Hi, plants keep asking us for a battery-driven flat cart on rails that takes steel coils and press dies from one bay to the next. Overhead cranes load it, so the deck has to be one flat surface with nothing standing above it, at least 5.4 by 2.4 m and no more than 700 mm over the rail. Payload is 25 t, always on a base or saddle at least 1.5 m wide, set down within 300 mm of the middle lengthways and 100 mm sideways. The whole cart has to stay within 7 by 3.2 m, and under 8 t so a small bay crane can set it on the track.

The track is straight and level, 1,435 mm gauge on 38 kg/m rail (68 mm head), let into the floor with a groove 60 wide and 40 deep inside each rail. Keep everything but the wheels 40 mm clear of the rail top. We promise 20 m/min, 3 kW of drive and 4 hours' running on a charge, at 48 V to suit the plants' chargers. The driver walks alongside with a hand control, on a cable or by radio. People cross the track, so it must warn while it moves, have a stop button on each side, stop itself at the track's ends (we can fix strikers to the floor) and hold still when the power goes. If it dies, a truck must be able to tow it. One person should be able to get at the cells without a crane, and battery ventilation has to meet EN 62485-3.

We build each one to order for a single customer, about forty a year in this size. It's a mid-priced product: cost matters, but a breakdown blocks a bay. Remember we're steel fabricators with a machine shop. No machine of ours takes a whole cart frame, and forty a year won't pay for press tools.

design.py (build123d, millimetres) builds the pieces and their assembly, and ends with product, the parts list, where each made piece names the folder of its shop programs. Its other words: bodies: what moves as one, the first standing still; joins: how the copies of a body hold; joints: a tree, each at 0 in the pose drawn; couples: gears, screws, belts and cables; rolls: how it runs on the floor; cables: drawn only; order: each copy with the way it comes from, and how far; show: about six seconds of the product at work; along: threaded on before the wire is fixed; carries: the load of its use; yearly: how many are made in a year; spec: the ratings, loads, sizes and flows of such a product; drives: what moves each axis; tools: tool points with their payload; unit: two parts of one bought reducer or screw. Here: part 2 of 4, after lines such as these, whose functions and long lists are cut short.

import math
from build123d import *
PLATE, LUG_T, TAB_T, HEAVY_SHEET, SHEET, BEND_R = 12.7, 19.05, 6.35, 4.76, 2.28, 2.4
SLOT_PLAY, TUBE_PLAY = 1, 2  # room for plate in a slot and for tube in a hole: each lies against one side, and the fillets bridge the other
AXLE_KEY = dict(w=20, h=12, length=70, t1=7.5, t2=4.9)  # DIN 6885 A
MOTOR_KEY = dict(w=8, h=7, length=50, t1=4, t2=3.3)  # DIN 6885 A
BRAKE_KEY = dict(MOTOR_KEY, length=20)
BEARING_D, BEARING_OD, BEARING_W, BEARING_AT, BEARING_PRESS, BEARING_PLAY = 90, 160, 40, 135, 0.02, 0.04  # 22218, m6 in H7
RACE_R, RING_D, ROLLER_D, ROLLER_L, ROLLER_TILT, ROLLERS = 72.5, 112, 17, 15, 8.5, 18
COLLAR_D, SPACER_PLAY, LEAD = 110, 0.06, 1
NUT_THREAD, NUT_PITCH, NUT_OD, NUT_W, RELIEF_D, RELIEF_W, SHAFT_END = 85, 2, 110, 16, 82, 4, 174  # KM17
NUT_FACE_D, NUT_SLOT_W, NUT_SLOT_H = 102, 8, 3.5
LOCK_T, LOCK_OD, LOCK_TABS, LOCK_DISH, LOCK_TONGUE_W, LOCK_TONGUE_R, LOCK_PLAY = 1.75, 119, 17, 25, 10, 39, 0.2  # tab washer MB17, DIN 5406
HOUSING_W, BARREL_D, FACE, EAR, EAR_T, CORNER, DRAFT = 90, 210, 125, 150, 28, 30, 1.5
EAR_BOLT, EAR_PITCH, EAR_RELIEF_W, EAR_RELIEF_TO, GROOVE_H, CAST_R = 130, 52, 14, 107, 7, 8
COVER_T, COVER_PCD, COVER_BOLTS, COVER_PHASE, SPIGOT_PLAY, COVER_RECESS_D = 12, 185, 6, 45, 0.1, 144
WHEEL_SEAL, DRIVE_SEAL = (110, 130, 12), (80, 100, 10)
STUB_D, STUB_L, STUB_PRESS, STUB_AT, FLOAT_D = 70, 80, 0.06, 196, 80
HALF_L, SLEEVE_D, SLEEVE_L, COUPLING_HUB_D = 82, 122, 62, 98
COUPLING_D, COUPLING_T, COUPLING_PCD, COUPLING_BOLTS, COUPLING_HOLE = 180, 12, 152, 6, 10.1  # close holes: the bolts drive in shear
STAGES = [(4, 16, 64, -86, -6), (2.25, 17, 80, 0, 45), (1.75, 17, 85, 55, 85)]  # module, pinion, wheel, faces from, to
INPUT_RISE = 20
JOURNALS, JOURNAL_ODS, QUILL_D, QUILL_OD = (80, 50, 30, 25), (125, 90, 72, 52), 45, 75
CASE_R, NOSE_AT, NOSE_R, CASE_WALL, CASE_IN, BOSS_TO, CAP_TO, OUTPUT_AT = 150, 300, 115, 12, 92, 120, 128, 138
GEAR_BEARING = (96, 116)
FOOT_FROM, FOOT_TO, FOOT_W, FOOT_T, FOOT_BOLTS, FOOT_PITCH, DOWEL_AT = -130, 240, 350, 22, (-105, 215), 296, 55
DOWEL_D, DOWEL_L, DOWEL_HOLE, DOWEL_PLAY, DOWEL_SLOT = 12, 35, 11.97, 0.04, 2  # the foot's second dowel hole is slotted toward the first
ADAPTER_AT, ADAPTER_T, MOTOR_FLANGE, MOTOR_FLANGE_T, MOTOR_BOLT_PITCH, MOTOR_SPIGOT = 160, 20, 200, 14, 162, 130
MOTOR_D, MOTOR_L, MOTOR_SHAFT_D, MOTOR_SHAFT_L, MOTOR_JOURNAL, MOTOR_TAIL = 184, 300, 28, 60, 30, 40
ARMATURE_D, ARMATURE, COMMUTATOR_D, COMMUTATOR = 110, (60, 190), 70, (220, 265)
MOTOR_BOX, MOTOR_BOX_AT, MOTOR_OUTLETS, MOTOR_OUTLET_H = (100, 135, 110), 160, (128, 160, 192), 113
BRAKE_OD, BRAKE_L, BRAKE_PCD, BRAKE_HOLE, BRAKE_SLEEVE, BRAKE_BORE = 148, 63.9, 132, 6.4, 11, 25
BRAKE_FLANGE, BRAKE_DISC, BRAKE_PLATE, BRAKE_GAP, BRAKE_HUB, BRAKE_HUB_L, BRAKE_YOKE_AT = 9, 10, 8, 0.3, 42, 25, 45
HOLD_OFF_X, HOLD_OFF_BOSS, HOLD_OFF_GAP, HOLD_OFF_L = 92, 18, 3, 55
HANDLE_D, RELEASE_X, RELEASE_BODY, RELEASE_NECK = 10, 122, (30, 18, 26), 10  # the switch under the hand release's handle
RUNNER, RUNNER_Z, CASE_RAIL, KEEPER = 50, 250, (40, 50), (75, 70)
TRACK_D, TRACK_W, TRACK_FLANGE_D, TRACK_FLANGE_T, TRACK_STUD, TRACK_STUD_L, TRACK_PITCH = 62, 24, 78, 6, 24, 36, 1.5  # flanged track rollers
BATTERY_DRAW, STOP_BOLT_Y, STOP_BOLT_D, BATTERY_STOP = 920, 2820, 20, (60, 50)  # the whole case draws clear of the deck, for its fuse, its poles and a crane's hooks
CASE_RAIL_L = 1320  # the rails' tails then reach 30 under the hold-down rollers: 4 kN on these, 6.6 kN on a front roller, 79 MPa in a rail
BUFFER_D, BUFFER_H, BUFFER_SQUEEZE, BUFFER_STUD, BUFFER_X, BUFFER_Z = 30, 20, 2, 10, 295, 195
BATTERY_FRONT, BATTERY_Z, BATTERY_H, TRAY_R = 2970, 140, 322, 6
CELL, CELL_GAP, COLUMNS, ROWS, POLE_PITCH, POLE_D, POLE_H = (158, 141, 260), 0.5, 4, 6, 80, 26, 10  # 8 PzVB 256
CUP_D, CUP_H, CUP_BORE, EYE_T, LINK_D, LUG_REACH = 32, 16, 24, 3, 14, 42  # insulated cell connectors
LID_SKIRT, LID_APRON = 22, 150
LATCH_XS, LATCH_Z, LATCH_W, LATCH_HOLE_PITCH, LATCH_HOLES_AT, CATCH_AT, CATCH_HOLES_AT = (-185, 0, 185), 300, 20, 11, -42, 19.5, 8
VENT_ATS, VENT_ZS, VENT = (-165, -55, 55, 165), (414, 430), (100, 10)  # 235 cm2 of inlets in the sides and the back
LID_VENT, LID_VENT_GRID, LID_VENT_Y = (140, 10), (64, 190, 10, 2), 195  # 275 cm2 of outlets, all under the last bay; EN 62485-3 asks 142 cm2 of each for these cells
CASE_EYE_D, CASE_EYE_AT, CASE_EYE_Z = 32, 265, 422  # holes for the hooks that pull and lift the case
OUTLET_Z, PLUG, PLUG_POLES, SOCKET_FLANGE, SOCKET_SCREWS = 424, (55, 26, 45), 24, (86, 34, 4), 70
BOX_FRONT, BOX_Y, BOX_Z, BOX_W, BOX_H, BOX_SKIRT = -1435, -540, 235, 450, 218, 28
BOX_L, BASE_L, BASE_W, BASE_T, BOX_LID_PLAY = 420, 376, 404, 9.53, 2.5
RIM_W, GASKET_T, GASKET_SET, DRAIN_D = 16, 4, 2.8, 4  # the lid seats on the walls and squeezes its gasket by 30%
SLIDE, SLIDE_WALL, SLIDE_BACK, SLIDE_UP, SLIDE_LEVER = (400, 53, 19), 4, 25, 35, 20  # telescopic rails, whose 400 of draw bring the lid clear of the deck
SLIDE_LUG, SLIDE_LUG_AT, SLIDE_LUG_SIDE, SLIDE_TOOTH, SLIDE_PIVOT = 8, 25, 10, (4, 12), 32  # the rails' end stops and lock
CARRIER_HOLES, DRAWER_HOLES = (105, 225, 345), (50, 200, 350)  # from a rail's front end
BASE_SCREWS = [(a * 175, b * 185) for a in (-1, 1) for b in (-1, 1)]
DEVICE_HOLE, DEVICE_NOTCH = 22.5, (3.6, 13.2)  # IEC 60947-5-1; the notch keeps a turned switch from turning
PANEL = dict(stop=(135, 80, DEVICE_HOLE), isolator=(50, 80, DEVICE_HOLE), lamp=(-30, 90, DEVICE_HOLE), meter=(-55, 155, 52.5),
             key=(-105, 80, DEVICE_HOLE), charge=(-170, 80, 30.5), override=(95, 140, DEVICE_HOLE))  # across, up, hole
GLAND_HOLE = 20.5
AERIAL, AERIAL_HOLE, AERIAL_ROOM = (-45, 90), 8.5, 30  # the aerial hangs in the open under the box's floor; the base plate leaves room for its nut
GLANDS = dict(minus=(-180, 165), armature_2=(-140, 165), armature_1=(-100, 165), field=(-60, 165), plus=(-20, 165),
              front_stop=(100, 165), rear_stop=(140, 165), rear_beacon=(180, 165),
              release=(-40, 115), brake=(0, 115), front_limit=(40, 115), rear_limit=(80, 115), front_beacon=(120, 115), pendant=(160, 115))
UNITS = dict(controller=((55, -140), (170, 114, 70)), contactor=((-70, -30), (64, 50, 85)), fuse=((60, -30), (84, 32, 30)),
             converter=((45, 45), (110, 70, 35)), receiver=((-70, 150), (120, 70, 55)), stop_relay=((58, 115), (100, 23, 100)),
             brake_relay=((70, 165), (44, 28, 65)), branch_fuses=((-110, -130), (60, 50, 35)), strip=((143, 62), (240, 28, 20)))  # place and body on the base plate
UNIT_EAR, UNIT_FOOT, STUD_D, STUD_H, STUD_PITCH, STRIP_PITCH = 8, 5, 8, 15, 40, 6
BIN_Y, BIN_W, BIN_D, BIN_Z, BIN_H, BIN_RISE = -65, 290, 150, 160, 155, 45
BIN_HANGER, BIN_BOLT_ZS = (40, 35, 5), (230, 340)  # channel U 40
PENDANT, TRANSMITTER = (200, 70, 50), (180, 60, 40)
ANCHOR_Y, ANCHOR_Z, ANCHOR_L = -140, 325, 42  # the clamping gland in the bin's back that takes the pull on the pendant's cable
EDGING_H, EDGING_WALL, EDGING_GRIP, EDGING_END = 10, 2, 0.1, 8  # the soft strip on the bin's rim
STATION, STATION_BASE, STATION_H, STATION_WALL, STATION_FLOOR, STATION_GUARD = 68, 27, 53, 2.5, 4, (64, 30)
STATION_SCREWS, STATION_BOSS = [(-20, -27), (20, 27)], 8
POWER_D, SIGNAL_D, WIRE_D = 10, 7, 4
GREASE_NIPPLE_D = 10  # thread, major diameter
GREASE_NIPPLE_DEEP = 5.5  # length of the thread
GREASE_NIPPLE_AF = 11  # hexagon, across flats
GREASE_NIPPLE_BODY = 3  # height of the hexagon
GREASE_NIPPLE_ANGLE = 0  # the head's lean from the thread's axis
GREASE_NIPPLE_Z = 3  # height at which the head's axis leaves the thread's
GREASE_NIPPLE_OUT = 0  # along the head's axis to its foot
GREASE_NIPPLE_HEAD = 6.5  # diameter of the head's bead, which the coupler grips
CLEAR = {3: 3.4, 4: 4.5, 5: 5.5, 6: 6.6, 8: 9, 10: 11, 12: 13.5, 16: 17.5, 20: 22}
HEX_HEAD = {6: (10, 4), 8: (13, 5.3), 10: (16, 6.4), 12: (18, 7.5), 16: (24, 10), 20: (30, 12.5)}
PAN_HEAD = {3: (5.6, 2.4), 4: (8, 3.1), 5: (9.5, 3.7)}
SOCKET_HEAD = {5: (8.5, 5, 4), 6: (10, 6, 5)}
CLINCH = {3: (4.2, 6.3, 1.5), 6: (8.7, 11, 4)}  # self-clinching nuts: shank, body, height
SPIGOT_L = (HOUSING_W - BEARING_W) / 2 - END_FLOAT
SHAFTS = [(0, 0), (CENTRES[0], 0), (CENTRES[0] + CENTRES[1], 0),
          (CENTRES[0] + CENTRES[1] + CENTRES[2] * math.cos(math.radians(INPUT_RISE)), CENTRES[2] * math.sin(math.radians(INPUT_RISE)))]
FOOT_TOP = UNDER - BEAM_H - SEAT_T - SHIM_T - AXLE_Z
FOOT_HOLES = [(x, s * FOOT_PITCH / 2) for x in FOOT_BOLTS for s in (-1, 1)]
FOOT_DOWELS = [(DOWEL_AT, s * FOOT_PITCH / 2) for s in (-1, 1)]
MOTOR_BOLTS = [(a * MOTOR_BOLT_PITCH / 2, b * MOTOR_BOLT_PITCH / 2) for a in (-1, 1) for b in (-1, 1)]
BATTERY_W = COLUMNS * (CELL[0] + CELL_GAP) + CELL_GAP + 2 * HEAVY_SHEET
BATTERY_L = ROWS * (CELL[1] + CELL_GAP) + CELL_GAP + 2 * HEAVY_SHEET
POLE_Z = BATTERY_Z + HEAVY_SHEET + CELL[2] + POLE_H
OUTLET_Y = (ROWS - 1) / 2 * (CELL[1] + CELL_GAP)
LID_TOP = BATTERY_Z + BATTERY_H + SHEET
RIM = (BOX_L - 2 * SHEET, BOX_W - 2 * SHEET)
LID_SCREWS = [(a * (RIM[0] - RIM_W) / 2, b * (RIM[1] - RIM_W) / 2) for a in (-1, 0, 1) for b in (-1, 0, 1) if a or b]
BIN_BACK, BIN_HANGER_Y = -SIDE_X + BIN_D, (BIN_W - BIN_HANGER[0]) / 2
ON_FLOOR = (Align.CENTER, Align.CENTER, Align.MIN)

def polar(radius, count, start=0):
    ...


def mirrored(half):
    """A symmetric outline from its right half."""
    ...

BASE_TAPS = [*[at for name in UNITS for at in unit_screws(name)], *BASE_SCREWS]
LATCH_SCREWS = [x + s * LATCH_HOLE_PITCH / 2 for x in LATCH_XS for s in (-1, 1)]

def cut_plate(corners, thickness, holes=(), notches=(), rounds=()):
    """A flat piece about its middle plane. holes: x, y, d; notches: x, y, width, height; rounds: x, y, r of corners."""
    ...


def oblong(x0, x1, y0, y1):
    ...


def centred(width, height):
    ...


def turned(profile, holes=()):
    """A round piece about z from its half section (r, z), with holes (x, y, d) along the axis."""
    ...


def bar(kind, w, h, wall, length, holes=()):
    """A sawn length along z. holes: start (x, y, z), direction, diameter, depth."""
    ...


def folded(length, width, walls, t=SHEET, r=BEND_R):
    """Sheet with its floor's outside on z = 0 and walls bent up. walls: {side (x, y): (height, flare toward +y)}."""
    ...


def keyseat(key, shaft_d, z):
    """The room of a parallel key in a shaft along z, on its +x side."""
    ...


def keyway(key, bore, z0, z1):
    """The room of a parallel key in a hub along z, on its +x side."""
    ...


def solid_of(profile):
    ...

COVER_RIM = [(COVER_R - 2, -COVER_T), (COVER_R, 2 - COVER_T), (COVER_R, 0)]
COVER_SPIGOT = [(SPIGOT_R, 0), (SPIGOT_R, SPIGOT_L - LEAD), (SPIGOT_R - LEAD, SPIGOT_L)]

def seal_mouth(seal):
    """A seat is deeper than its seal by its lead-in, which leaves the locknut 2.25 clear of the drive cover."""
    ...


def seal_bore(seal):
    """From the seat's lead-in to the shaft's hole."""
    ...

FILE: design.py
def cover_recess(seal):
    """The cast hollow inside the spigot."""
    floor, lean = (seal_mouth(seal) if seal else 0), math.tan(math.radians(2 * DRAFT))
    with BuildPart() as hollow:
        with BuildSketch(Plane.XZ) as section:
            Polygon((0, floor), *[(COVER_RECESS_D / 2 + (z - SPIGOT_L) * lean, z) for z in (floor, 2 * SPIGOT_L)], (0, 2 * SPIGOT_L), align=None)
            fillet(section.vertices().sort_by_distance((COVER_RECESS_D / 2, floor, 0))[0], CAST_R / 2)
        revolve(axis=Axis.Z)
    return hollow.part


def cover(seal):
    """Bearing cover: its flange bears on z = 0, its spigot limits the outer ring's float. Flange and bolts go on with liquid gasket."""
    inside = [(seal[1] / 2 + 0.5, SPIGOT_L), *seal_bore(seal)] if seal else [(0, SPIGOT_L), (0, -COVER_T)]
    with BuildPart() as part:
        add(turned([*COVER_RIM, *COVER_SPIGOT, *inside], [(x, y, CLEAR[10]) for x, y in polar(COVER_PCD / 2, COVER_BOLTS)]))
        add(cover_recess(seal), mode=Mode.SUBTRACT)
    return part.part


def make_seal_cover():
    return cover(WHEEL_SEAL)


def make_drive_cover():
    return cover(DRIVE_SEAL)


def make_end_cover():
    return cover(None)


# ======== Battery case

VENTS = [(at, z - BATTERY_Z) for at in VENT_ATS for z in VENT_ZS]
SOCKET_TAPS = [(-BATTERY_W / 2, OUTLET_Y + s * SOCKET_SCREWS / 2, OUTLET_Z - BATTERY_Z) for s in (-1, 1)]


def make_battery_tray():
    with BuildPart() as tray:
        add(folded(BATTERY_W, BATTERY_L, {(-1, 0): (BATTERY_H, 0), (1, 0): (BATTERY_H, 0)}, HEAVY_SHEET, TRAY_R))
        with BuildSketch(Plane.YZ):  # air inlets and lifting holes
            with Locations(*VENTS):
                SlotOverall(*VENT)
            with Locations(*[(s * CASE_EYE_AT, CASE_EYE_Z - BATTERY_Z) for s in (-1, 1)]):
                Circle(CASE_EYE_D / 2)
        extrude(amount=BATTERY_W, both=True, mode=Mode.SUBTRACT)
        with BuildSketch(Plane.YZ):  # window and threads for the socket
            with Locations((OUTLET_Y, OUTLET_Z - BATTERY_Z)):
                Rectangle(PLUG[0] + SLOT_PLAY, PLUG[1] + SLOT_PLAY)
            with Locations(*[(y, z) for _, y, z in SOCKET_TAPS]):
                Circle(5 / 2)
        extrude(amount=-BATTERY_W, mode=Mode.SUBTRACT)
    return tray.part


def end_wall(width, height, t, r, holes=(), notches=()):
    """A wall that closes the end of a folded tray, from the tray's outer sizes."""
    w = width / 2 - t
    return cut_plate(oblong(-w, w, t, height), t, holes, notches, [(s * w, t, r + 0.5) for s in (-1, 1)])


LATCH_TAPS = [(x, LATCH_Z + LATCH_HOLES_AT - BATTERY_Z, 3) for x in LATCH_SCREWS]


def make_battery_front():
    return end_wall(BATTERY_W, BATTERY_H, HEAVY_SHEET, TRAY_R, LATCH_TAPS)


def make_battery_back():
    with BuildPart() as back:
        add(end_wall(BATTERY_W, BATTERY_H, HEAVY_SHEET, TRAY_R))
        with BuildSketch():
            with Locations(*VENTS):
                SlotOverall(*VENT)
        extrude(amount=HEAVY_SHEET, both=True, mode=Mode.SUBTRACT)
    return back.part


def make_battery_rail():
    """Welded along the case, it runs on behind it as a tail."""
    return bar("rect", *CASE_RAIL, 0, CASE_RAIL_L)


def make_battery_stop():
    """Welded under a rail's tail, it passes inside the rollers and meets the stop bolt."""
    return cut_plate(centred(*BATTERY_STOP), LUG_T)


LID_W, LID_L = BATTERY_W + 2 * HEAVY_SHEET, BATTERY_L + 2 * HEAVY_SHEET
CATCH_NUTS = [(x, LID_L / 2, LID_TOP - LATCH_Z - CATCH_AT - CATCH_HOLES_AT) for x in LATCH_SCREWS]


def make_battery_lid():
    """Built lying on its back; the deep apron is the front. It has no rear skirt, so it slides off forward with the case in the cart."""
    with BuildPart() as lid:
        add(folded(LID_W, LID_L, {(-1, 0): (LID_SKIRT, 0), (1, 0): (LID_SKIRT, 0), (0, 1): (LID_APRON, 0)}))
        with BuildSketch():  # outlets for the cells' gas
            with Locations((0, LID_VENT_Y)):
                with GridLocations(*LID_VENT_GRID):
                    SlotOverall(*LID_VENT, rotation=90)
        extrude(amount=SHEET, mode=Mode.SUBTRACT)
        with Locations(*[Plane(p, z_dir=(0, -1, 0)) for p in CATCH_NUTS]):
            Cylinder(CLINCH[3][0] / 2, SHEET, align=ON_FLOOR, mode=Mode.SUBTRACT)
    return lid.part


def make_latch_packer():
    holes = [(LATCH_HOLES_AT, s * LATCH_HOLE_PITCH / 2, 4) for s in (-1, 1)]
    return cut_plate(oblong(LATCH_HOLES_AT - 8, 8, -LATCH_W / 2 - 3, LATCH_W / 2 + 3), HEAVY_SHEET, holes)


# ======== Control box and pendant bin

DRAWER_SCREWS = [(SLIDE_BACK + at - BOX_L / 2, s * BOX_W / 2, SLIDE_UP) for s in (-1, 1) for at in DRAWER_HOLES]


def make_box_shell():
    with BuildPart() as shell:
        add(folded(BOX_L, BOX_W, {(0, -1): (BOX_H, 0), (0, 1): (BOX_H, 0)}))
        for spots, d in ((BASE_SCREWS, CLEAR[5]), ([AERIAL], AERIAL_HOLE), ([(-(BOX_L + BASE_L) / 4, 0)], DRAIN_D)):
            with Locations(*spots):
                Cylinder(d / 2, SHEET, align=ON_FLOOR, mode=Mode.SUBTRACT)
        with Locations(*[Plane(p, z_dir=(0, -p[1], 0)) for p in DRAWER_SCREWS]):
            Cylinder(CLEAR[5] / 2, SHEET, align=ON_FLOOR, mode=Mode.SUBTRACT)
    return shell.part


def box_rim(thickness, hole):
    length, width = RIM
    return cut_plate(centred(length, width), thickness, [(x, y, hole) for x, y in LID_SCREWS], [(0, 0, length - 2 * RIM_W, width - 2 * RIM_W)])


def make_lid_frame():
    """Seam-welded into the top of the box; it carries the gasket and the lid's screws."""
    return box_rim(TAB_T, 5)


def make_lid_gasket():
    return box_rim(GASKET_T, 5.2)


def make_box_panel():
    wide, reach = DEVICE_NOTCH
    return end_wall(BOX_W, BOX_H, SHEET, BEND_R, PANEL.values(), [(y, z + reach / 2, wide, reach) for y, z, _ in (PANEL["key"], PANEL["override"], PANEL["isolator"])])


def make_box_back():
    return end_wall(BOX_W, BOX_H, SHEET, BEND_R, [(y, z, GLAND_HOLE) for y, z in GLANDS.values()])


BOX_LID_L, BOX_LID_W = (inside + 2 * (SHEET + BOX_LID_PLAY) for inside in (BOX_L, BOX_W))


def make_box_lid():
    """Built lying on its back; the corners of its skirt lie outside the gasket."""
    with BuildPart() as lid:
        add(folded(BOX_LID_L, BOX_LID_W, {side: (BOX_SKIRT, 0) for side in ((-1, 0), (1, 0), (0, -1), (0, 1))}))
        with Locations(*LID_SCREWS):
            Cylinder(CLEAR[5] / 2, SHEET, align=ON_FLOOR, mode=Mode.SUBTRACT)
    return lid.part


def make_base_plate():
    corners = centred(BASE_L, BASE_W)
    return cut_plate(corners, BASE_T, [(*AERIAL, AERIAL_ROOM), *[(x, y, 5) for x, y in BASE_TAPS]], rounds=[(x, y, 6) for x, y in corners])


def make_bin_front():
    """The bin's front with both its sides, which rise toward the back."""
    depth = BIN_D - SHEET
    with BuildPart() as front:
        add(folded(BIN_W, BIN_H - SHEET, {(-1, 0): (depth, BIN_RISE), (1, 0): (depth, BIN_RISE)}))
        with Locations((0, (SHEET - BIN_H) / 2, depth)):  # drain
            Box(2 * BIN_W, 10, 10, mode=Mode.SUBTRACT)
    return front.part


BIN_NUTS = [(s * BIN_HANGER_Y, z - BIN_Z - (BIN_H + BIN_RISE) / 2, SHEET) for s in (-1, 1) for z in BIN_BOLT_ZS]
ANCHOR_HOLE = (BIN_Y - ANCHOR_Y, ANCHOR_Z - BIN_Z - (BIN_H + BIN_RISE) / 2, SHEET)


def make_bin_back():
    """The bin's back with its floor."""
    height = BIN_H + BIN_RISE
    with BuildPart() as back:
        add(folded(BIN_W, height, {(0, -1): (BIN_D, 0)}))
        with Locations(*BIN_NUTS):
            Hole(CLINCH[6][0] / 2)
        with Locations(ANCHOR_HOLE):
            Hole(GLAND_HOLE / 2)
    return back.part


# ======== Bought: fasteners

def hexagon(flats, z0, z1):
    with BuildPart() as prism:
        with BuildSketch(Plane.XY.offset(z0)):
            RegularPolygon(flats / 2, 6, major_radius=False)
        extrude(amount=z1 - z0)
    return prism.part


def shank(d, length):
    return turned([(0, -length), (d / 2 - 0.4, -length), (d / 2, 0.4 - length), (d / 2, 0), (0, 0)])


def make_bolt(d, length):  # ISO 4017
    with BuildPart() as bolt:
        add([shank(d, length), hexagon(HEX_HEAD[d][0], 0, HEX_HEAD[d][1])])
    return bolt.part


def make_pan_screw(d, length):  # ISO 7045
    head, high = PAN_HEAD[d]
    with BuildPart() as screw:
        add([shank(d, length), turned([(0, 0), (head / 2, 0), (head / 2, 0.45 * high), (0.3 * head, high), (0, high)])])
        with Locations(Location((0, 0, high)), Location((0, 0, high), (0, 0, 90))):
            Box(0.55 * head, 0.12 * head, high, mode=Mode.SUBTRACT)
    return screw.part


def make_cap_screw(d, length):  # ISO 4762
    head, high, key = SOCKET_HEAD[d]
    with BuildPart() as screw:
        add(shank(d, length))
        Cylinder(head / 2, high, align=ON_FLOOR)
        add(hexagon(key, 0.45 * high, high), mode=Mode.SUBTRACT)
    return screw.part


def make_nut(d, flats, high):
    with BuildPart() as nut:
        add(hexagon(flats, 0, high))
        Hole(d / 2)
    return nut.part


def make_nylon_nut():  # ISO 7040 M10
    with BuildPart() as nut:
        add([hexagon(16, 0, 8.4), turned([(0, 8.4), (7.5, 8.4), (6.4, 11.4), (0, 11.4)])])
        Hole(10 / 2)
    return nut.part


def make_clinch_nut(d):
    neck, body, high = CLINCH[d]
    return turned([(d / 2, -0.9), (neck / 2, -0.9), (neck / 2, 0), (body / 2, 0), (body / 2, high), (d / 2, high)])


def make_ring(bore, outside, high):
    return turned(oblong(bore / 2, outside / 2, 0, high))


def make_dowel():  # ISO 2338
    r = DOWEL_D / 2
    return turned([(0, 0), (r - 1.2, 0), (r, 1.2), (r, DOWEL_L - 1.2), (r - 1.2, DOWEL_L), (0, DOWEL_L)])


def make_key(key):  # DIN 6885 A
    with BuildPart() as part:
        with BuildSketch():
            SlotOverall(key["length"], key["w"])
        extrude(amount=key["h"])
    return part.part


def make_locknut():
    with BuildPart() as nut:
        add(turned([(NUT_THREAD / 2, 0), (NUT_FACE_D / 2, 0), (NUT_OD / 2, 2.5), (NUT_OD / 2, NUT_W), (NUT_THREAD / 2, NUT_W)]))
        with PolarLocations(NUT_OD / 2, 4):
            Box(2 * NUT_SLOT_H, NUT_SLOT_W, 2 * NUT_W, mode=Mode.SUBTRACT)
    return nut.part


def make_tab_washer():
    """Its tongue lies in the shaft's slot at +x, and the tab there is bent up into a slot of the nut."""
    bore, ring, tip, tab = (NUT_THREAD + LOCK_PLAY) / 2, NUT_FACE_D / 2, LOCK_OD / 2, NUT_SLOT_W - 2 * LOCK_PLAY
    rise, bent = (tip - ring) * math.tan(math.radians(LOCK_DISH)), NUT_OD / 2 - NUT_SLOT_H + LOCK_PLAY
    with BuildPart() as washer:
        add(turned([(bore, 0), (ring, 0), (tip, rise), (tip, rise + LOCK_T), (ring, LOCK_T), (bore, LOCK_T)]))
        with BuildSketch():
            Circle(ring - LOCK_PLAY)
            with Locations(*[Rot(0, 0, k * 360 / LOCK_TABS) for k in range(1, LOCK_TABS)]):
                Rectangle(LOCK_OD, tab, align=(Align.MIN, Align.CENTER))
        extrude(amount=NUT_W, mode=Mode.INTERSECT)
        with BuildSketch(Plane.XZ):
            Polygon((ring - LOCK_T, 0), (bent + LOCK_T, 0), (bent + LOCK_T, tip - ring), (bent, tip - ring), (bent, LOCK_T), (ring - LOCK_T, LOCK_T), align=None)
        extrude(amount=tab / 2, both=True)
        with Locations((LOCK_TONGUE_R, 0)):
            Box(bore + LOCK_T - LOCK_TONGUE_R, LOCK_TONGUE_W, LOCK_T, align=(Align.MIN, Align.CENTER, Align.MIN))
    return washer.part


def make_grease_nipple_nipple():
    lean = math.radians(GREASE_NIPPLE_ANGLE)
    along = (math.sin(lean), 0, math.cos(lean))
    with BuildPart() as nipple:
        Cylinder(GREASE_NIPPLE_D / 2, GREASE_NIPPLE_DEEP, align=(Align.CENTER, Align.CENTER, Align.MAX))
        chamfer(nipple.edges().group_by(Axis.Z)[0], 0.6)
        with BuildSketch():
            RegularPolygon(GREASE_NIPPLE_AF / 2, 6, major_radius=False, rotation=30)  # a flat faces +x
        extrude(amount=GREASE_NIPPLE_BODY)
        with BuildSketch(Plane(origin=(0, 0, GREASE_NIPPLE_Z), x_dir=(along[2], 0, -along[0]), z_dir=(0, -1, 0))):  # half the head
            f = GREASE_NIPPLE_OUT
            Polygon((0, 0), (3, 0), (3, f), (2.45, f + 1.4), (2.45, f + 2.8), (GREASE_NIPPLE_HEAD / 2, f + 3.8), (GREASE_NIPPLE_HEAD / 2, f + 4.9), (1.6, f + 7.5), (0, f + 7.5), align=None)
        revolve(axis=Axis((0, 0, GREASE_NIPPLE_Z), along))
        with Locations(Plane(origin=(0, 0, GREASE_NIPPLE_Z), x_dir=(along[2], 0, -along[0]), z_dir=along).offset(GREASE_NIPPLE_OUT + 7.5)):
            Cylinder(1, 1, mode=Mode.SUBTRACT)
            with Locations((0, 0, -0.9)):
                Sphere(0.9)  # the ball that closes it
        with Locations((0, 0, -GREASE_NIPPLE_DEEP)):
            Cylinder(1.25, GREASE_NIPPLE_DEEP + GREASE_NIPPLE_Z, align=(Align.CENTER, Align.CENTER, Align.MIN), mode=Mode.SUBTRACT)
    return nipple.part


def make_seal(d, outside, w):  # DIN 3760 A; the spring faces +z
    r, h = d / 2, (outside - d) / 2
    ring = [(0.93, 0), (1, 0.1), (1, 0.9), (0.93, 1), (0.76, 1), (0.72, 0.95), (0.72, 0.28)]
    lip = [(0.3, 0.28), (0.25, 0.42), (0.4, 0.6), (0.4, 0.8), (0.3, 0.95), (0.23, 0.95), (0, 0.72), (0.205, 0.28), (0.22, 0)]
    return turned([*[(r + a * h, b * w) for a, b in ring], *[(r + a * w, b * w) for a, b in lip]])


# ======== Bought: bearings and drive

def make_outer_ring():
    r, w = BEARING_OD / 2, BEARING_W / 2
    with BuildPart() as ring:
        add(turned([(0, -w), (r - 1.5, -w), (r, 1.5 - w), (r, -3), (r - 1.2, -2), (r - 1.2, 2), (r, 3), (r, w - 1.5), (r - 1.5, w), (0, w)]))
        Sphere(RACE_R, mode=Mode.SUBTRACT)
        with Locations(*[Plane.YZ.rotated((0, 0, a)) for a in (0, 120, 240)]):  # grease holes from the groove
            Cylinder(1.5, r, align=ON_FLOOR, mode=Mode.SUBTRACT)
    return ring.part


def make_inner_ring():
    """The inner ring with its two rows of barrel rollers."""
    r, w, out = BEARING_D / 2, BEARING_W / 2, RACE_R - 0.05 - ROLLER_D / 2
    with BuildPart() as roller:
        with BuildSketch(Plane.XZ):
            with BuildLine():
                end = ROLLER_D / 2 - 0.45
                Polyline((end, ROLLER_L / 2), (0, ROLLER_L / 2), (0, -ROLLER_L / 2), (end, -ROLLER_L / 2))
                ThreePointArc((end, -ROLLER_L / 2), (ROLLER_D / 2, 0), (end, ROLLER_L / 2))
            make_face()
        revolve(axis=Axis.Z)
    with BuildPart() as ring:
        add(turned([(r, 1.5 - w), (r + 1.5, -w), (RING_D / 2 - 1, -w), (RING_D / 2 + 2, 0), (RING_D / 2 - 1, w), (r + 1.5, w), (r, w - 1.5)]))
        with Locations(*[Rot(0, 0, (k + (s > 0) / 2) * 360 / ROLLERS) * Rot(0, s * ROLLER_TILT, 0) * Pos(out, 0, 0) for k in range(ROLLERS) for s in (-1, 1)]):
            add(roller.part)
    return ring.part


COUPLING_HOLES = polar(COUPLING_PCD / 2, COUPLING_BOLTS, 30)


def make_coupling_half():
    """Crowned hub in its flanged sleeve; the flange's face is z = 0."""
    bore, hub, sleeve, flange = STUB_D / 2, COUPLING_HUB_D / 2, SLEEVE_D / 2, COUPLING_D / 2
    with BuildPart() as half:
        add(turned([(bore, 2), (hub, 2), (hub, 25), (sleeve - 7, 25), (sleeve - 7, 0), (flange, 0), (flange, COUPLING_T - 1), (flange - 1, COUPLING_T), (sleeve, COUPLING_T),
                    (sleeve, SLEEVE_L - 5), (sleeve - 5, SLEEVE_L), (hub, SLEEVE_L), (hub, HALF_L - 1), (hub - 1, HALF_L), (bore + LEAD, HALF_L), (bore, HALF_L - LEAD)],
                   [(x, y, COUPLING_HOLE) for x, y in COUPLING_HOLES]))
        add(keyway(AXLE_KEY, STUB_D, 0, HALF_L), mode=Mode.SUBTRACT)
    return half.part


def make_rigid_half():
    """Hub and flange in one. A floating shaft has one at each end, and so hangs on two crowned meshes in all."""
    bore, hub, flange = STUB_D / 2, COUPLING_HUB_D / 2, COUPLING_D / 2
    with BuildPart() as half:
        add(turned([(bore, 2), (hub, 2), (hub, 0), (flange, 0), (flange, COUPLING_T - 1), (flange - 1, COUPLING_T), (hub + 8, COUPLING_T), (hub + 4, COUPLING_T + 4),
                    (hub + 4, HALF_L - 1), (hub + 3, HALF_L), (bore + LEAD, HALF_L), (bore, HALF_L - LEAD)], [(x, y, COUPLING_HOLE) for x, y in COUPLING_HOLES]))
        add(keyway(AXLE_KEY, STUB_D, 0, HALF_L), mode=Mode.SUBTRACT)
    return half.part


def gear(module, teeth, z0, z1, first_tooth):
    pitch = module * teeth / 2
    base, root, tip = pitch * math.cos(math.radians(20)), pitch - 1.25 * module, pitch + 0.9 * module
    roll = lambda r: math.sqrt(max(r / base, 1) ** 2 - 1) - math.acos(min(base / r, 1))
    flank = [(r, (math.pi / 2 - 0.12) / teeth + roll(pitch) - roll(r)) for r in (root, pitch - 0.45 * module, pitch + 0.2 * module, tip)]
    tooth = [*[(r, -a) for r, a in flank], *reversed(flank)]
    turns = [math.radians(first_tooth) + 2 * math.pi * k / teeth for k in range(teeth)]
    with BuildPart() as wheel:
        with BuildSketch(Plane.XY.offset(z0)):
            Polygon(*[(r * math.cos(t + a), r * math.sin(t + a)) for t in turns for r, a in tooth], align=None)
        extrude(amount=z1 - z0)
    return wheel.part


def reducer_shaft(k):
    """Shaft k of the reducer, counted from the output, with its wheel and its pinion."""
    toward = (0, 0, INPUT_RISE)
    with BuildPart() as shaft:
        Cylinder(JOURNALS[k] / 2, 2 * GEAR_BEARING[1])
        with Locations(*[(0, 0, s * (GEAR_BEARING[0] - 3.05)) for s in (-1, 1)]):  # shoulders for the inner rings
            Cylinder(JOURNALS[k] / 2 + 3, 6)
        if k < 3:
            module, _, teeth, z0, z1 = STAGES[k]
            add(gear(module, teeth, z0, z1, toward[k]))
        if k > 0:
            module, teeth, _, z0, z1 = STAGES[k - 1]
            add(gear(module, teeth, z0 - 2, z1 + 2, toward[k - 1] + 180 + 180 / teeth))
    return shaft.part


def make_reducer_output():
    with BuildPart() as shaft:
        add(reducer_shaft(0))
        Cylinder(JOURNALS[0] / 2, 2 * OUTPUT_AT)
        Cylinder((STUB_D + STUB_PRESS) / 2, 2 * (OUTPUT_AT + STUB_L))
        add([keyseat(AXLE_KEY, STUB_D, s * (OUTPUT_AT + STUB_L / 2)).rotate(Axis.Z, 90) for s in (-1, 1)], mode=Mode.SUBTRACT)
    return shaft.part


def make_reducer_input():
    bore_from = ADAPTER_AT - MOTOR_SHAFT_L - 2
    with BuildPart() as shaft:
        add(reducer_shaft(3))
        with Locations((0, 0, CASE_IN)):
            Cylinder(QUILL_D / 2, ADAPTER_AT - 5 - CASE_IN, align=ON_FLOOR)
            Cylinder(QUILL_D / 2 + 3, GEAR_BEARING[0] - CASE_IN - 0.05, align=ON_FLOOR)
        with Locations((0, 0, bore_from)):
            Cylinder(MOTOR_SHAFT_D / 2, MOTOR_SHAFT_L, align=ON_FLOOR, mode=Mode.SUBTRACT)
        add(keyway(MOTOR_KEY, MOTOR_SHAFT_D, bore_from, ADAPTER_AT), mode=Mode.SUBTRACT)
    return shaft.part


def reducer_bearing_seats():
    """Place, side, bore and outside of the reducer's eight bearings."""
    return [(at, s, *((QUILL_D, QUILL_OD) if (k, s) == (3, 1) else (JOURNALS[k], JOURNAL_ODS[k]))) for k, at in enumerate(SHAFTS) for s in (-1, 1)]


def make_reducer_bearings():
    z0, z1 = GEAR_BEARING
    with BuildPart() as bearings:
        for at, s, bore, outside in reducer_bearing_seats():
            a, b = bore / 2 + 0.03, outside / 2
            c, d = a + 0.3 * (b - a), a + 0.7 * (b - a)
            section = [(a, z0), (c, z0), (c, z0 + 4), (d, z0 + 4), (d, z0), (b, z0), (b, z1), (d, z1), (d, z1 - 4), (c, z1 - 4), (c, z1), (a, z1)]
            with Locations(Plane((*at, 0), z_dir=(0, 0, s))):
                add(turned(section))
    return bearings.part


def case_outline(inset):
    lean = math.asin((CASE_R - NOSE_R) / NOSE_AT)
    tangents = [(x + (r - inset) * math.sin(lean), (r - inset) * math.cos(lean)) for x, r in ((0, CASE_R), (NOSE_AT, NOSE_R))]
    with BuildSketch() as outline:
        with BuildLine():
            (a, b), (c, d) = tangents
            ThreePointArc((a, b), (inset - CASE_R, 0), (a, -b))
            Line((a, -b), (c, -d))
            ThreePointArc((c, -d), (NOSE_AT + NOSE_R - inset, 0), (c, d))
            Line((c, d), (a, b))
        make_face()
    return outline.sketch

def make_reducer_case():
    """x points to the cart's end, y up, z to the motor; the foot is on top."""
    side = CASE_IN + CASE_WALL
    with BuildPart() as case:
        extrude(case_outline(0), amount=side, both=True)
        fillet(case.edges().filter_by(Plane.XY), 8)
        with Locations((NOSE_AT / 2 + (NOSE_R - CASE_R) / 2, 0, 0)):  # flange of the split, with its bolts
            length = NOSE_AT + NOSE_R + CASE_R
            Box(length + 44, 24, 2 * BOSS_TO - 4)
            with Locations(*[Plane((a * (length / 2 + 11), 0, z), z_dir=(0, 1, 0)) for a in (-1, 1) for z in (-70, 0, 70)]):
                add(hexagon(16, -19, 19))
        with Locations(((FOOT_FROM + FOOT_TO) / 2, FOOT_TOP - FOOT_T / 2, 0)):
            Box(FOOT_TO - FOOT_FROM, FOOT_T, FOOT_W)
        with Locations(*[(x, FOOT_TOP / 2, 0) for x in (-70, 80, 180)]):  # ribs under the foot
            Box(14, FOOT_TOP, 2 * BOSS_TO - 8)
        for at, s, bore, outside in reducer_bearing_seats():  # bosses with their screwed caps
            with Locations(Plane((*at, 0), z_dir=(0, 0, s))):
                add(turned([(0, CASE_IN), (outside / 2 + 14, CASE_IN), (outside / 2 + 14, BOSS_TO), (outside / 2 + 12, BOSS_TO), (outside / 2 + 12, CAP_TO), (0, CAP_TO)]))
                with PolarLocations(outside / 2 + 5, 4, 45):
                    add(hexagon(10, CAP_TO, CAP_TO + 4))
        with Locations((*SHAFTS[3], side)):  # motor adapter
            Cylinder(MOTOR_SPIGOT / 2 + 5, ADAPTER_AT - side, align=ON_FLOOR)
        with BuildSketch(Plane.XY.offset(ADAPTER_AT)):
            with Locations(SHAFTS[3]):
                RectangleRounded(MOTOR_FLANGE, MOTOR_FLANGE, 19)
        extrude(amount=-ADAPTER_T)
        with Locations(Plane((NOSE_AT, NOSE_R - 5, -40), z_dir=(0, 1, 0))):  # breather
            add(hexagon(24, 0, 30))
        with Locations((40, -CASE_R + 35, -side - 9), (NOSE_AT + 50, -45, -side - 9)):  # drain plug, oil sight glass
            add(hexagon(24, 0, 12))
        extrude(case_outline(CASE_WALL), amount=CASE_IN, both=True, mode=Mode.SUBTRACT)
        for at, s, bore, outside in reducer_bearing_seats():
            with Locations(Plane((*at, s * CASE_IN), z_dir=(0, 0, s))):
                Cylinder(outside / 2, GEAR_BEARING[1] - CASE_IN, align=ON_FLOOR, mode=Mode.SUBTRACT)
                Cylinder(bore / 2 + 2, GEAR_BEARING[1] - CASE_IN + 2, align=ON_FLOOR, mode=Mode.SUBTRACT)
        Cylinder(JOURNALS[0] / 2 + 0.1, 2 * OUTPUT_AT, mode=Mode.SUBTRACT)
        with Locations((*SHAFTS[3], ADAPTER_AT)):
            Cylinder(QUILL_D / 2 + 0.1, 2 * (ADAPTER_AT - CASE_IN), mode=Mode.SUBTRACT)
            Cylinder(MOTOR_SPIGOT / 2, 10, mode=Mode.SUBTRACT)
            with Locations(*MOTOR_BOLTS):
                Cylinder(12 / 2, 2 * ADAPTER_T, mode=Mode.SUBTRACT)
        with BuildSketch(Plane.XZ.offset(-FOOT_TOP)):
            with Locations(*FOOT_HOLES):
                Circle(CLEAR[16] / 2)
            with Locations(FOOT_DOWELS[0]):
                Circle((DOWEL_D + DOWEL_PLAY) / 2)
            with Locations(FOOT_DOWELS[1]):
                SlotCenterToCenter(DOWEL_SLOT, DOWEL_D + DOWEL_PLAY, rotation=90)
        extrude(amount=FOOT_T, mode=Mode.SUBTRACT)
    return case.part


BRAKE_SCREWS = polar(BRAKE_PCD / 2, 3, 270)


def make_motor_stator():
    """The flange's face is z = 0; y is up."""
    r, journal = MOTOR_D / 2, MOTOR_JOURNAL / 2 + 0.03
    with BuildPart() as stator:
        with BuildSketch():
            RectangleRounded(MOTOR_FLANGE, MOTOR_FLANGE, 19)
            with Locations(*MOTOR_BOLTS):
                Circle(CLEAR[12] / 2, mode=Mode.SUBTRACT)
        extrude(amount=MOTOR_FLANGE_T)
        spigot, (c0, c1) = MOTOR_SPIGOT / 2 - 0.03, COMMUTATOR
        add(turned([(0, -4), (spigot - LEAD, -4), (spigot, LEAD - 4), (spigot, 1), (r - 6, 1), (r - 6, 40), (r, 40), (r, c0 - 8), (r + 3, c0 - 8), (r + 3, c1 + 8),
                    (r, c1 + 8), (r, MOTOR_L - 8), (r - 8, MOTOR_L), (0, MOTOR_L)]))  # shields, yoke and brush band
        with Locations((0, MOTOR_BOX[1] / 2, MOTOR_BOX_AT)):
            Box(*MOTOR_BOX)
        with Locations(*[Plane((0, MOTOR_OUTLET_H, z), z_dir=(-1, 0, 0)) for z in MOTOR_OUTLETS]):
            add(hexagon(24, 0, MOTOR_BOX[0] / 2 + 15))
        add(turned([(0, -4), (journal, -4), (journal, 22), (r - 14, 22), (r - 14, MOTOR_L - 22), (journal, MOTOR_L - 22), (journal, MOTOR_L), (0, MOTOR_L)]), mode=Mode.SUBTRACT)
        with BuildSketch(Plane.XY.offset(ARMATURE[0])):  # four field poles
            with PolarLocations(r - 30, 4, 45):
                Rectangle(36, 58)
            Circle(r - 10, mode=Mode.INTERSECT)
            Circle(ARMATURE_D / 2 + 1, mode=Mode.SUBTRACT)
        extrude(amount=ARMATURE[1] - ARMATURE[0])
        with PolarLocations(COMMUTATOR_D / 2 + 0.2, 4):  # brushes in their holders
            with Locations((0, 0, (c0 + c1) / 2)):
                Box(r - 12 - COMMUTATOR_D / 2, 14, 30, align=(Align.MIN, Align.CENTER, Align.CENTER))
        with Locations(*[(x, y, MOTOR_L) for x, y in BRAKE_SCREWS]):
            Cylinder(6 / 2, 2 * 15, mode=Mode.SUBTRACT)
    return stator.part


BRAKE_KEY_AT = MOTOR_L + BRAKE_FLANGE + BRAKE_HUB_L / 2


def make_motor_rotor():
    (a0, a1), (c0, c1), j, a, c = ARMATURE, COMMUTATOR, MOTOR_JOURNAL / 2, ARMATURE_D / 2, COMMUTATOR_D / 2
    with BuildPart() as rotor:
        add(solid_of([(MOTOR_SHAFT_D / 2 - LEAD, -MOTOR_SHAFT_L), (MOTOR_SHAFT_D / 2, LEAD - MOTOR_SHAFT_L), (MOTOR_SHAFT_D / 2, -4), (j, -4), (j, 22.1), (j + 4, 22.1), (j + 4, a0 - 25),
                      (a - 8, a0 - 22), (a - 4, a0), (a, a0), (a, a1), (a - 4, a1), (a - 8, a1 + 22), (c, c0), (c, c1), (j + 4, c1), (j + 4, MOTOR_L - 22.1), (j, MOTOR_L - 22.1),
                      (j, MOTOR_L + BRAKE_FLANGE), (BRAKE_BORE / 2, MOTOR_L + BRAKE_FLANGE), (BRAKE_BORE / 2, MOTOR_L + MOTOR_TAIL)]))
        add([keyseat(MOTOR_KEY, MOTOR_SHAFT_D, -MOTOR_SHAFT_L / 2 - 2), keyseat(BRAKE_KEY, BRAKE_BORE, BRAKE_KEY_AT)], mode=Mode.SUBTRACT)
    return rotor.part


def make_brake_body():
    low = BRAKE_FLANGE + BRAKE_DISC + BRAKE_PLATE + BRAKE_GAP
    with BuildPart() as body:
        add(turned([(0, low), (BRAKE_OD / 2, low), (BRAKE_OD / 2, BRAKE_L - 1.5), (BRAKE_OD / 2 - 1.5, BRAKE_L), (0, BRAKE_L)]))
        Cylinder(BRAKE_OD / 2, BRAKE_FLANGE, align=ON_FLOOR)
        Box(RELEASE_X + RELEASE_BODY[0] / 2, HOLD_OFF_BOSS, BRAKE_FLANGE, align=(Align.MIN, Align.CENTER, Align.MIN))  # tab for the hold-off screw and the switch
        with Locations(*BRAKE_SCREWS):
            Cylinder(BRAKE_SLEEVE / 2, low + 1, align=ON_FLOOR)
            Hole(BRAKE_HOLE / 2)
        Hole(BRAKE_HUB / 2 + 0.5)
    return body.part


def make_brake_plate():
    with BuildPart() as plate:
        with BuildSketch(Plane.XY.offset(BRAKE_FLANGE + BRAKE_DISC + BRAKE_GAP)):
            Circle(BRAKE_OD / 2 - 0.5)
            Circle(BRAKE_HUB / 2 + 0.5, mode=Mode.SUBTRACT)
            with Locations(*BRAKE_SCREWS):
                Circle(BRAKE_SLEEVE / 2 + 0.2, mode=Mode.SUBTRACT)
        extrude(amount=BRAKE_PLATE)
    return plate.part


def make_brake_disc():
    z, r = BRAKE_FLANGE + BRAKE_GAP / 2, (BRAKE_PCD - BRAKE_SLEEVE) / 2 - 1
    with BuildPart() as disc:
        add(turned([(BRAKE_BORE / 2, z), (r, z), (r, z + BRAKE_DISC), (BRAKE_HUB / 2, z + BRAKE_DISC), (BRAKE_HUB / 2, z + BRAKE_HUB_L), (BRAKE_BORE / 2, z + BRAKE_HUB_L)]))
        add(keyway(BRAKE_KEY, BRAKE_BORE, z, z + BRAKE_HUB_L), mode=Mode.SUBTRACT)
    return disc.part


def make_brake_release():
    """Yoke and handle that lift the brake for towing; the handle points to the cart's end, away from the couplings."""
    r = BRAKE_OD / 2
    with BuildPart() as release:
        with BuildSketch(Plane.XY.offset(BRAKE_YOKE_AT)):
            Circle(r + 6)
            Circle(r, mode=Mode.SUBTRACT)
            with Locations((-10, 0)):
                Rectangle(2 * r, 4 * r, align=(Align.MIN, Align.CENTER), mode=Mode.INTERSECT)
        extrude(amount=8, both=True)
        with Locations(Plane((r + 3, 0, BRAKE_YOKE_AT), z_dir=(1, 0, 0))):
            add(turned([(0, 0), (HANDLE_D / 2, 0), (HANDLE_D / 2, 65), (11, 72), (11, 88), (6, 94), (0, 94)]))
        with Locations((HOLD_OFF_X, 0, BRAKE_YOKE_AT)):
            Cylinder(HOLD_OFF_BOSS / 2, HOLD_OFF_BOSS)
            Hole(8 / 2)
    return release.part


RELEASE_OUTLET = (0, RELEASE_BODY[1] / 2 + RELEASE_NECK, RELEASE_BODY[2] / 2)


def make_release_switch():
    """The handle at rest keeps its plunger pressed and its two contacts closed; they open before the handle has lifted the brake."""
    with BuildPart() as switch:
        Box(*RELEASE_BODY, align=ON_FLOOR)
        fillet(switch.edges().filter_by(Axis.Z), 2)
        Cylinder(3, BRAKE_YOKE_AT - HANDLE_D / 2 - BRAKE_FLANGE, align=ON_FLOOR)
        with Locations(Plane(RELEASE_OUTLET, z_dir=(0, -1, 0))):  # the cable's sealed entry
            Cylinder(6, RELEASE_NECK, align=ON_FLOOR)
    return switch.part


def make_hold_off_screw():
    """Screwed down on the flange's tab, it keeps the brake lifted while the cart is towed on level track."""
    boss_top = BRAKE_YOKE_AT + HOLD_OFF_BOSS / 2 - BRAKE_FLANGE - HOLD_OFF_GAP - HOLD_OFF_L
    with BuildPart() as screw:
        add([shank(8, HOLD_OFF_L), hexagon(13, boss_top, boss_top + 6.5)])
        Cylinder(7, 8, align=ON_FLOOR)
        with BuildSketch(Plane.YZ):
            Polygon(*mirrored([(6, 1), (19, 10), (17, 19), (5, 8)]), align=None)
        extrude(amount=2, both=True)
    return screw.part


# ======== Bought: battery

def make_cell():
    with BuildPart() as cell:
        Box(*CELL, align=ON_FLOOR)
        fillet(cell.edges().group_by(Axis.Z)[0].filter_by(Axis.Y), TRAY_R + 1)
        with Locations((0, 0, CELL[2])):
            with Locations((0, -POLE_PITCH / 2), (0, POLE_PITCH / 2)):
                Cylinder(POLE_D / 2, POLE_H, align=ON_FLOOR)
                with Locations((0, 0, POLE_H)):
                    Cylinder(10 / 2, 2 * 20, mode=Mode.SUBTRACT)
            with Locations((CELL[0] / 4, 0)):  # relief valve; the cell is never topped up
                Cylinder(12, POLE_H / 2, align=ON_FLOOR)
    return cell.part


def pole_cup():
    """A connector's copper eye in its moulded cup, which the pole screw's head seals."""
    return turned([(CLEAR[10] / 2, 0), (CUP_D / 2, 0), (CUP_D / 2, CUP_H - 1), (CUP_D / 2 - 1, CUP_H), (CUP_BORE / 2, CUP_H), (CUP_BORE / 2, EYE_T), (CLEAR[10] / 2, EYE_T)])


def link(pitch):
    """Two cups and the insulated flexible cable between them."""
    with BuildPart() as connector:
        with GridLocations(pitch, 0, 2, 1):
            add(pole_cup())
        with Locations(Plane((0, 0, CUP_H / 2), z_dir=(1, 0, 0))):
            Cylinder(LINK_D / 2, pitch - CUP_BORE - 2)
    return connector.part


LINK_PITCH = CELL[1] + CELL_GAP - POLE_PITCH


def make_cell_link():
    return link(LINK_PITCH)


def make_row_link():
    return link(CELL[0] + CELL_GAP)


def make_battery_fuse():
    with BuildPart() as fuse:
        add(link(LINK_PITCH))
        Box(LINK_PITCH - CUP_D - 2, CUP_D, CUP_H + 2, align=ON_FLOOR)
    return fuse.part


def make_cable_lug():
    with BuildPart() as lug:
        add(pole_cup())
        with Locations(Plane((CUP_BORE / 2 + 1, 0, OUTLET_Z - POLE_Z), z_dir=(1, 0, 0))):
            Cylinder(LINK_D / 2 - 1, LUG_REACH - CUP_BORE / 2 - 1, align=ON_FLOOR)
    return lug.part


def make_pole_bolt():
    with BuildPart() as bolt:
        add([shank(10, 18), hexagon(19, CUP_H - EYE_T, CUP_H + 6)])
        Cylinder(CUP_BORE / 2 - 0.1, CUP_H - EYE_T, align=ON_FLOOR)
    return bolt.part


def make_roller_stud():
    """The stud of a track roller, with the inner race and its hexagon socket; it seats on z = 0."""
    with BuildPart() as stud:
        add([shank(TRACK_STUD, TRACK_STUD_L), turned([(0, 0), (19, 0), (19, 1), (16, 1), (16, TRACK_W), (0, TRACK_W)])])
        add(hexagon(12, TRACK_W - 10, TRACK_W), mode=Mode.SUBTRACT)
    return stud.part


def make_track_roller():
    tread, flange = TRACK_D / 2, TRACK_FLANGE_D / 2
    return turned([(16, 1), (flange, 1), (flange, TRACK_FLANGE_T - 2), (tread + 3, TRACK_FLANGE_T), (tread, TRACK_FLANGE_T), (tread, TRACK_W - LEAD), (tread - LEAD, TRACK_W), (16, TRACK_W)])


def make_buffer_stud():
    with BuildPart() as stud:
        add(shank(8, BUFFER_STUD))
        Cylinder(BUFFER_D / 2, 2, align=ON_FLOOR)
    return stud.part


def make_buffer():
    return solid_of([(BUFFER_D / 2, 2), (BUFFER_D / 2, BUFFER_H - 2), (BUFFER_D / 2 - 2, BUFFER_H)])


def make_latch():
    """The pivot is above x = 0, the catch lies toward +x."""
    with BuildPart() as latch:
        with BuildSketch():
            Polygon(*oblong(LATCH_HOLES_AT - 5, 5, -LATCH_W / 2, LATCH_W / 2), align=None)
            with Locations((LATCH_HOLES_AT, -LATCH_HOLE_PITCH / 2), (LATCH_HOLES_AT, LATCH_HOLE_PITCH / 2)):
                Circle(CLEAR[3] / 2, mode=Mode.SUBTRACT)
        extrude(amount=1)
        Box(8, 10, 10.5, align=ON_FLOOR)
        with BuildSketch(Plane.XZ):
            Polygon((5, 3), (5, 12.5), (-30, 12.5), (-36, 14.5), (-36, 13), (-28, 9), (-9, 3), align=None)
        extrude(amount=LATCH_W / 2 - 2, both=True)
        with BuildSketch(Plane.XY.offset(4)):
            with Locations(((CATCH_AT + 2.5 - 8) / 2, 0)):
                RectangleRounded(CATCH_AT + 2.5 + 8, LATCH_W, 4)
                RectangleRounded(CATCH_AT - 2.5 + 8, LATCH_W - 5, 1.5, mode=Mode.SUBTRACT)
        extrude(amount=2.5)
    return latch.part


def make_latch_catch():
    with BuildPart() as catch:
        with BuildSketch():
            Polygon(*oblong(-1.5, CATCH_HOLES_AT + 4.5, -LATCH_W / 2, LATCH_W / 2), align=None)
            with Locations((CATCH_HOLES_AT, -LATCH_HOLE_PITCH / 2), (CATCH_HOLES_AT, LATCH_HOLE_PITCH / 2)):
                Circle(CLEAR[3] / 2, mode=Mode.SUBTRACT)
        extrude(amount=1)
        with Locations((-0.75, 0)):
            Box(1.5, 10, 9, align=ON_FLOOR)
    return catch.part


def make_battery_socket():
    """Its flange bears on z = 0, its body reaches into the case."""
    width, high, deep = PLUG
    with BuildPart() as socket:
        Box(width, high, deep, align=(Align.CENTER, Align.CENTER, Align.MAX))
        Box(*SOCKET_FLANGE, align=ON_FLOOR)
        Box(width - 6, high - 6, deep, mode=Mode.SUBTRACT)
        with GridLocations(SOCKET_SCREWS, 0, 2, 1):
            Hole(CLEAR[5] / 2)
    return socket.part


def make_battery_plug():
    width, high, deep = PLUG
    with BuildPart() as plug:
        Box(width - 6, high - 6, deep)
        with Locations((0, 0, SOCKET_FLANGE[2])):
            Box(width, high, deep, align=ON_FLOOR)
        fillet(plug.edges().group_by(Axis.Z)[-1], 3)
    return plug.part


# ======== Bought: controls. Panel devices bear on z = 0 and look along +z

def make_gland():  # M20 x 1.5
    with BuildPart() as gland:
        add([turned([(0, -11), (9.3, -11), (10, -10.3), (10, 0), (12, 0), (12, 19), (10.5, 24), (7.7, 27), (0, 27)]), hexagon(25, 0, 6.5), hexagon(25, 7.5, 17)])
        Hole(POWER_D / 2 + 0.5)
    return gland.part


def make_cable_anchor():  # M20 x 1.5
    """A metal gland whose saddle is screwed down on the cable; its bell mouth keeps the cable from kinking."""
    with BuildPart() as anchor:
        add([turned([(0, -11), (9.3, -11), (10, -10.3), (10, 0), (10.5, 0), (10.5, 19), (7.5, 21), (7.5, ANCHOR_L - 7), (12, ANCHOR_L), (0, ANCHOR_L)]), hexagon(24, 0, 5), hexagon(24, 8, 18)])
        with Locations((0, 0, 28)):  # saddle with its two screws
            Box(28, 12, 9)
            with Locations(*[Plane((s * 10.5, 6, 0), z_dir=(0, 1, 0)) for s in (-1, 1)]):
                Cylinder(3, 2.4, align=ON_FLOOR)
        add(turned([(0, -11), (SIGNAL_D / 2, -11), (SIGNAL_D / 2, ANCHOR_L - 9), (6, ANCHOR_L - 4), (10.5, ANCHOR_L), (0, ANCHOR_L)]), mode=Mode.SUBTRACT)
    return anchor.part


BIN_SLOPE = math.degrees(math.atan2(BIN_RISE, BIN_D - 2 * SHEET - BEND_R))
EDGING_LENGTHS = {"Front edging": BIN_W - 2 * EDGING_END, "Side edging": BIN_D - 2 * EDGING_END}


def make_edging(length):
    """Push-on edge strip along z; the sheet's edge seats on y = 0."""
    r = SHEET / 2 + EDGING_WALL
    with BuildPart() as strip:
        with BuildSketch() as section:
            Polygon(*oblong(-r, r, EDGING_WALL - EDGING_H, EDGING_WALL), align=None)
            fillet(section.vertices().group_by(Axis.Y)[-1], EDGING_WALL)
            Rectangle(SHEET - 2 * EDGING_GRIP, EDGING_H, align=(Align.CENTER, Align.MAX), mode=Mode.SUBTRACT)
        extrude(amount=length / 2, both=True)
    return strip.part


def operator(front):
    """The part of a 22 mm device that goes through the panel; front: its outline before the panel."""
    return turned([(0, -13), (10.4, -13), (11, -12.4), (11, 0), *front])


def keyed_operator(front):
    """The same, with the lug that lies in the panel's notch."""
    wide, reach = DEVICE_NOTCH
    with BuildPart() as part:
        add(operator(front))
        Box(wide - 0.6, reach - 0.4, 2, align=(Align.CENTER, Align.MAX, Align.MAX))
    return part.part


def make_stop_collar():
    return operator([(14.75, 0), (14.75, 10), (13.5, 11), (0, 11)])


def make_stop_head():
    with BuildPart() as head:
        add(turned([(0, 11), (9, 11), (9, 20), (20, 20), (20, 39), (0, 39)]))
        fillet(head.edges().group_by(Axis.Z)[-1], 9)
    return head.part


def make_contact_block(contacts):
    with BuildPart() as block:
        with Locations((0, 0, -16)):
            Box(29.5, 29.5, 6)
        with Locations((0, 0, -33)):
            with GridLocations(10, 0, contacts, 1):
                Box(9.7, 38, 28)
    return block.part


def station_shell(z0, z1, inner0, inner1):
    with BuildPart() as shell:
        with BuildSketch(Plane.XY.offset(z0)):
            RectangleRounded(STATION, STATION, 5)
        extrude(amount=z1 - z0)
        with BuildSketch(Plane.XY.offset(inner0)):
            RectangleRounded(STATION - 2 * STATION_WALL, STATION - 2 * STATION_WALL, 5 - STATION_WALL)
        extrude(amount=inner1 - inner0, mode=Mode.SUBTRACT)
    return shell.part


STATION_ENTRY = (0, STATION / 2, STATION_BASE / 2)


def make_station_base():
    """Its back is z = 0; the gland is screwed into the boss at +y."""
    with BuildPart() as base:
        add(station_shell(0, STATION_BASE, STATION_FLOOR, STATION_BASE))
        with Locations(Plane(STATION_ENTRY, x_dir=(1, 0, 0), z_dir=(0, -1, 0))):
            Box(26, STATION_BASE, STATION_BOSS, align=ON_FLOOR)
            Cylinder(20 / 2, STATION_BOSS + 4, align=ON_FLOOR, mode=Mode.SUBTRACT)
        with Locations(*STATION_SCREWS):
            Hole(CLEAR[4] / 2)
    return base.part


def make_station_lid():
    """The sealed lid with the button's collar and guard ring, and its contacts inside."""
    guard, rise = STATION_GUARD
    with BuildPart() as lid:
        add(station_shell(STATION_BASE, STATION_H, STATION_BASE, STATION_H - STATION_WALL))
        with Locations((0, 0, STATION_H)):
            add([make_stop_collar(), make_contact_block(2), make_ring(guard - 2 * STATION_WALL, guard, rise)])
    return lid.part


def make_key_switch():
    with BuildPart() as switch:
        add(keyed_operator([(15, 0), (15, 7), (13, 9), (9.5, 9), (9.5, 15), (0, 15)]))
        with Locations((0, 0, 15)):
            Box(2.2, 8, 8, align=ON_FLOOR)
        with Locations(Plane((0, 0, 31), z_dir=(1, 0, 0))):
            Cylinder(11, 2.2)
    return switch.part


def make_isolator_knob():
    with BuildPart() as knob:
        add(keyed_operator([(23, 0), (23, 10), (20, 14), (0, 14)]))
        with BuildSketch(Plane.XY.offset(14)):
            SlotOverall(38, 12, rotation=90)
        extrude(amount=16)
    return knob.part


def make_isolator_block():
    with BuildPart() as block:
        with Locations((0, 0, -13 - 22)):
            Box(60, 56, 44)
        add(turned(oblong(11, 15, -13, -8.5)))  # screwed collar
        with Locations((-15, 0, -57 - STUD_H), (15, 0, -57 - STUD_H)):
            Cylinder(STUD_D / 2, STUD_H, align=ON_FLOOR)
    return block.part


def make_signal_lamp():
    return turned([(0, -42), (10.4, -42), (11, -41.4), (11, 0), (14.5, 0), (14.5, 3), (13.5, 3), (13.5, 9), (10.5, 12), (0, 12)])


def make_charge_meter():
    return turned([(0, -45), (25, -45), (26, -44), (26, 0), (29.5, 0), (29.5, 4), (27, 7), (24, 7), (24, 4), (0, 4)])


def make_charge_socket():
    return turned([(0, -35), (14, -35), (15, -34), (15, 0), (21, 0), (21, 3), (17, 3), (17, 16), (14, 16), (14, 5), (0, 5)], [(x, y, 4) for x, y in polar(7, 3)])


def make_charge_cap():
    return turned([(17, 6), (19.5, 6), (19.5, 17), (18, 18.5), (0, 18.5), (0, 16), (17, 16)])


def make_aerial():
    return turned([(0, -12), (3.5, -12), (4, -11.5), (4, 0), (7, 0), (7, 14), (5, 18), (4, 52), (2.5, 55), (0, 55)])


def unit(name, studs=()):
    """An electrical unit on two screwed feet, with its terminal studs on top."""
    length, width, high = UNITS[name][1]
    with BuildPart() as part:
        Box(length, width, high, align=ON_FLOOR)
        fillet(part.edges().group_by(Axis.Z)[-1], 3)
        Box(length + 4 * UNIT_EAR, min(width, 40), UNIT_FOOT, align=ON_FLOOR)
        with GridLocations(length + 2 * UNIT_EAR, 0, 2, 1):
            Hole(CLEAR[5] / 2)
        for x, y in studs:
            with Locations((x, y, high)):
                Cylinder(STUD_D / 2, STUD_H, align=ON_FLOOR)
                add(hexagon(13, 0, 6))
    return part.part


STUDS = dict(controller=[(65, k * STUD_PITCH) for k in (-1, 0, 1)], contactor=[(-17, 0), (17, 0)], fuse=[(-30, 0), (30, 0)])
LOGIC_PLUG, FIELD_PLUG = (-60, 0), (10, 40)


def make_controller():
    with BuildPart() as controller:
        add(unit("controller", STUDS["controller"]))
        with Locations(*[(*at, UNITS["controller"][1][2]) for at in (LOGIC_PLUG, FIELD_PLUG)]):
            Box(20, 24, STUD_H, align=ON_FLOOR)
    return controller.part


def make_fuse():
    with BuildPart() as fuse:
        add(unit("fuse", STUDS["fuse"]))
        with Locations((0, 0, UNITS["fuse"][1][2])):
            Box(60, 18, 2, align=ON_FLOOR)
            Box(28, 22, 9, align=ON_FLOOR)
    return fuse.part


def make_terminal_strip():
    length, width, high = UNITS["strip"][1]
    with BuildPart() as strip:
        add(unit("strip"))
        with Locations((0, 0, high)):
            with GridLocations(STRIP_PITCH, 0, length // STRIP_PITCH - 1, 1):  # seams between the terminals
                Box(0.5, width, 4, mode=Mode.SUBTRACT)
    return strip.part


def handset(length, width, high):
    with BuildPart() as part:
        Box(length, width, high, align=ON_FLOOR)
        fillet(part.edges().filter_by(Axis.Z), 15)
        with Locations((length / 8, 0, high)):  # forward, back, fast, slow, reset
            with GridLocations(length / 8, 0, 5, 1):
                Cylinder(9, 6, align=ON_FLOOR)
        with Locations((30 - length / 2, 0, high)):  # stop button
            add(turned([(0, 0), (9, 0), (9, 8), (17, 8), (15, 18), (0, 20)]))
    return part.part


def make_pendant():
    return handset(*PENDANT)


def make_radio_transmitter():
    return handset(*TRANSMITTER)


ALONG_RAIL = (Align.MIN, Align.CENTER, Align.MIN)
RAIL_LUGS = [(SLIDE_LUG_AT, SLIDE_LUG_SIDE), (SLIDE[0] - SLIDE_LUG_AT, -SLIDE_LUG_SIDE)]


def rail_channel(k):
    """Member k of a telescopic rail, counted from the outside. Its front end is x = 0; the balls are not drawn"""
    length, high, thick = SLIDE
    with BuildPart() as member:
        with Locations((0, 0, k * SLIDE_WALL)):
            Box(length, high - 2 * k * SLIDE_WALL, thick - (k + 1) * SLIDE_WALL, align=ALONG_RAIL)
        with Locations((0, 0, (k + 1) * SLIDE_WALL)):
            Box(length, high - 2 * (k + 1) * SLIDE_WALL, thick, align=ALONG_RAIL, mode=Mode.SUBTRACT)
    return member.part
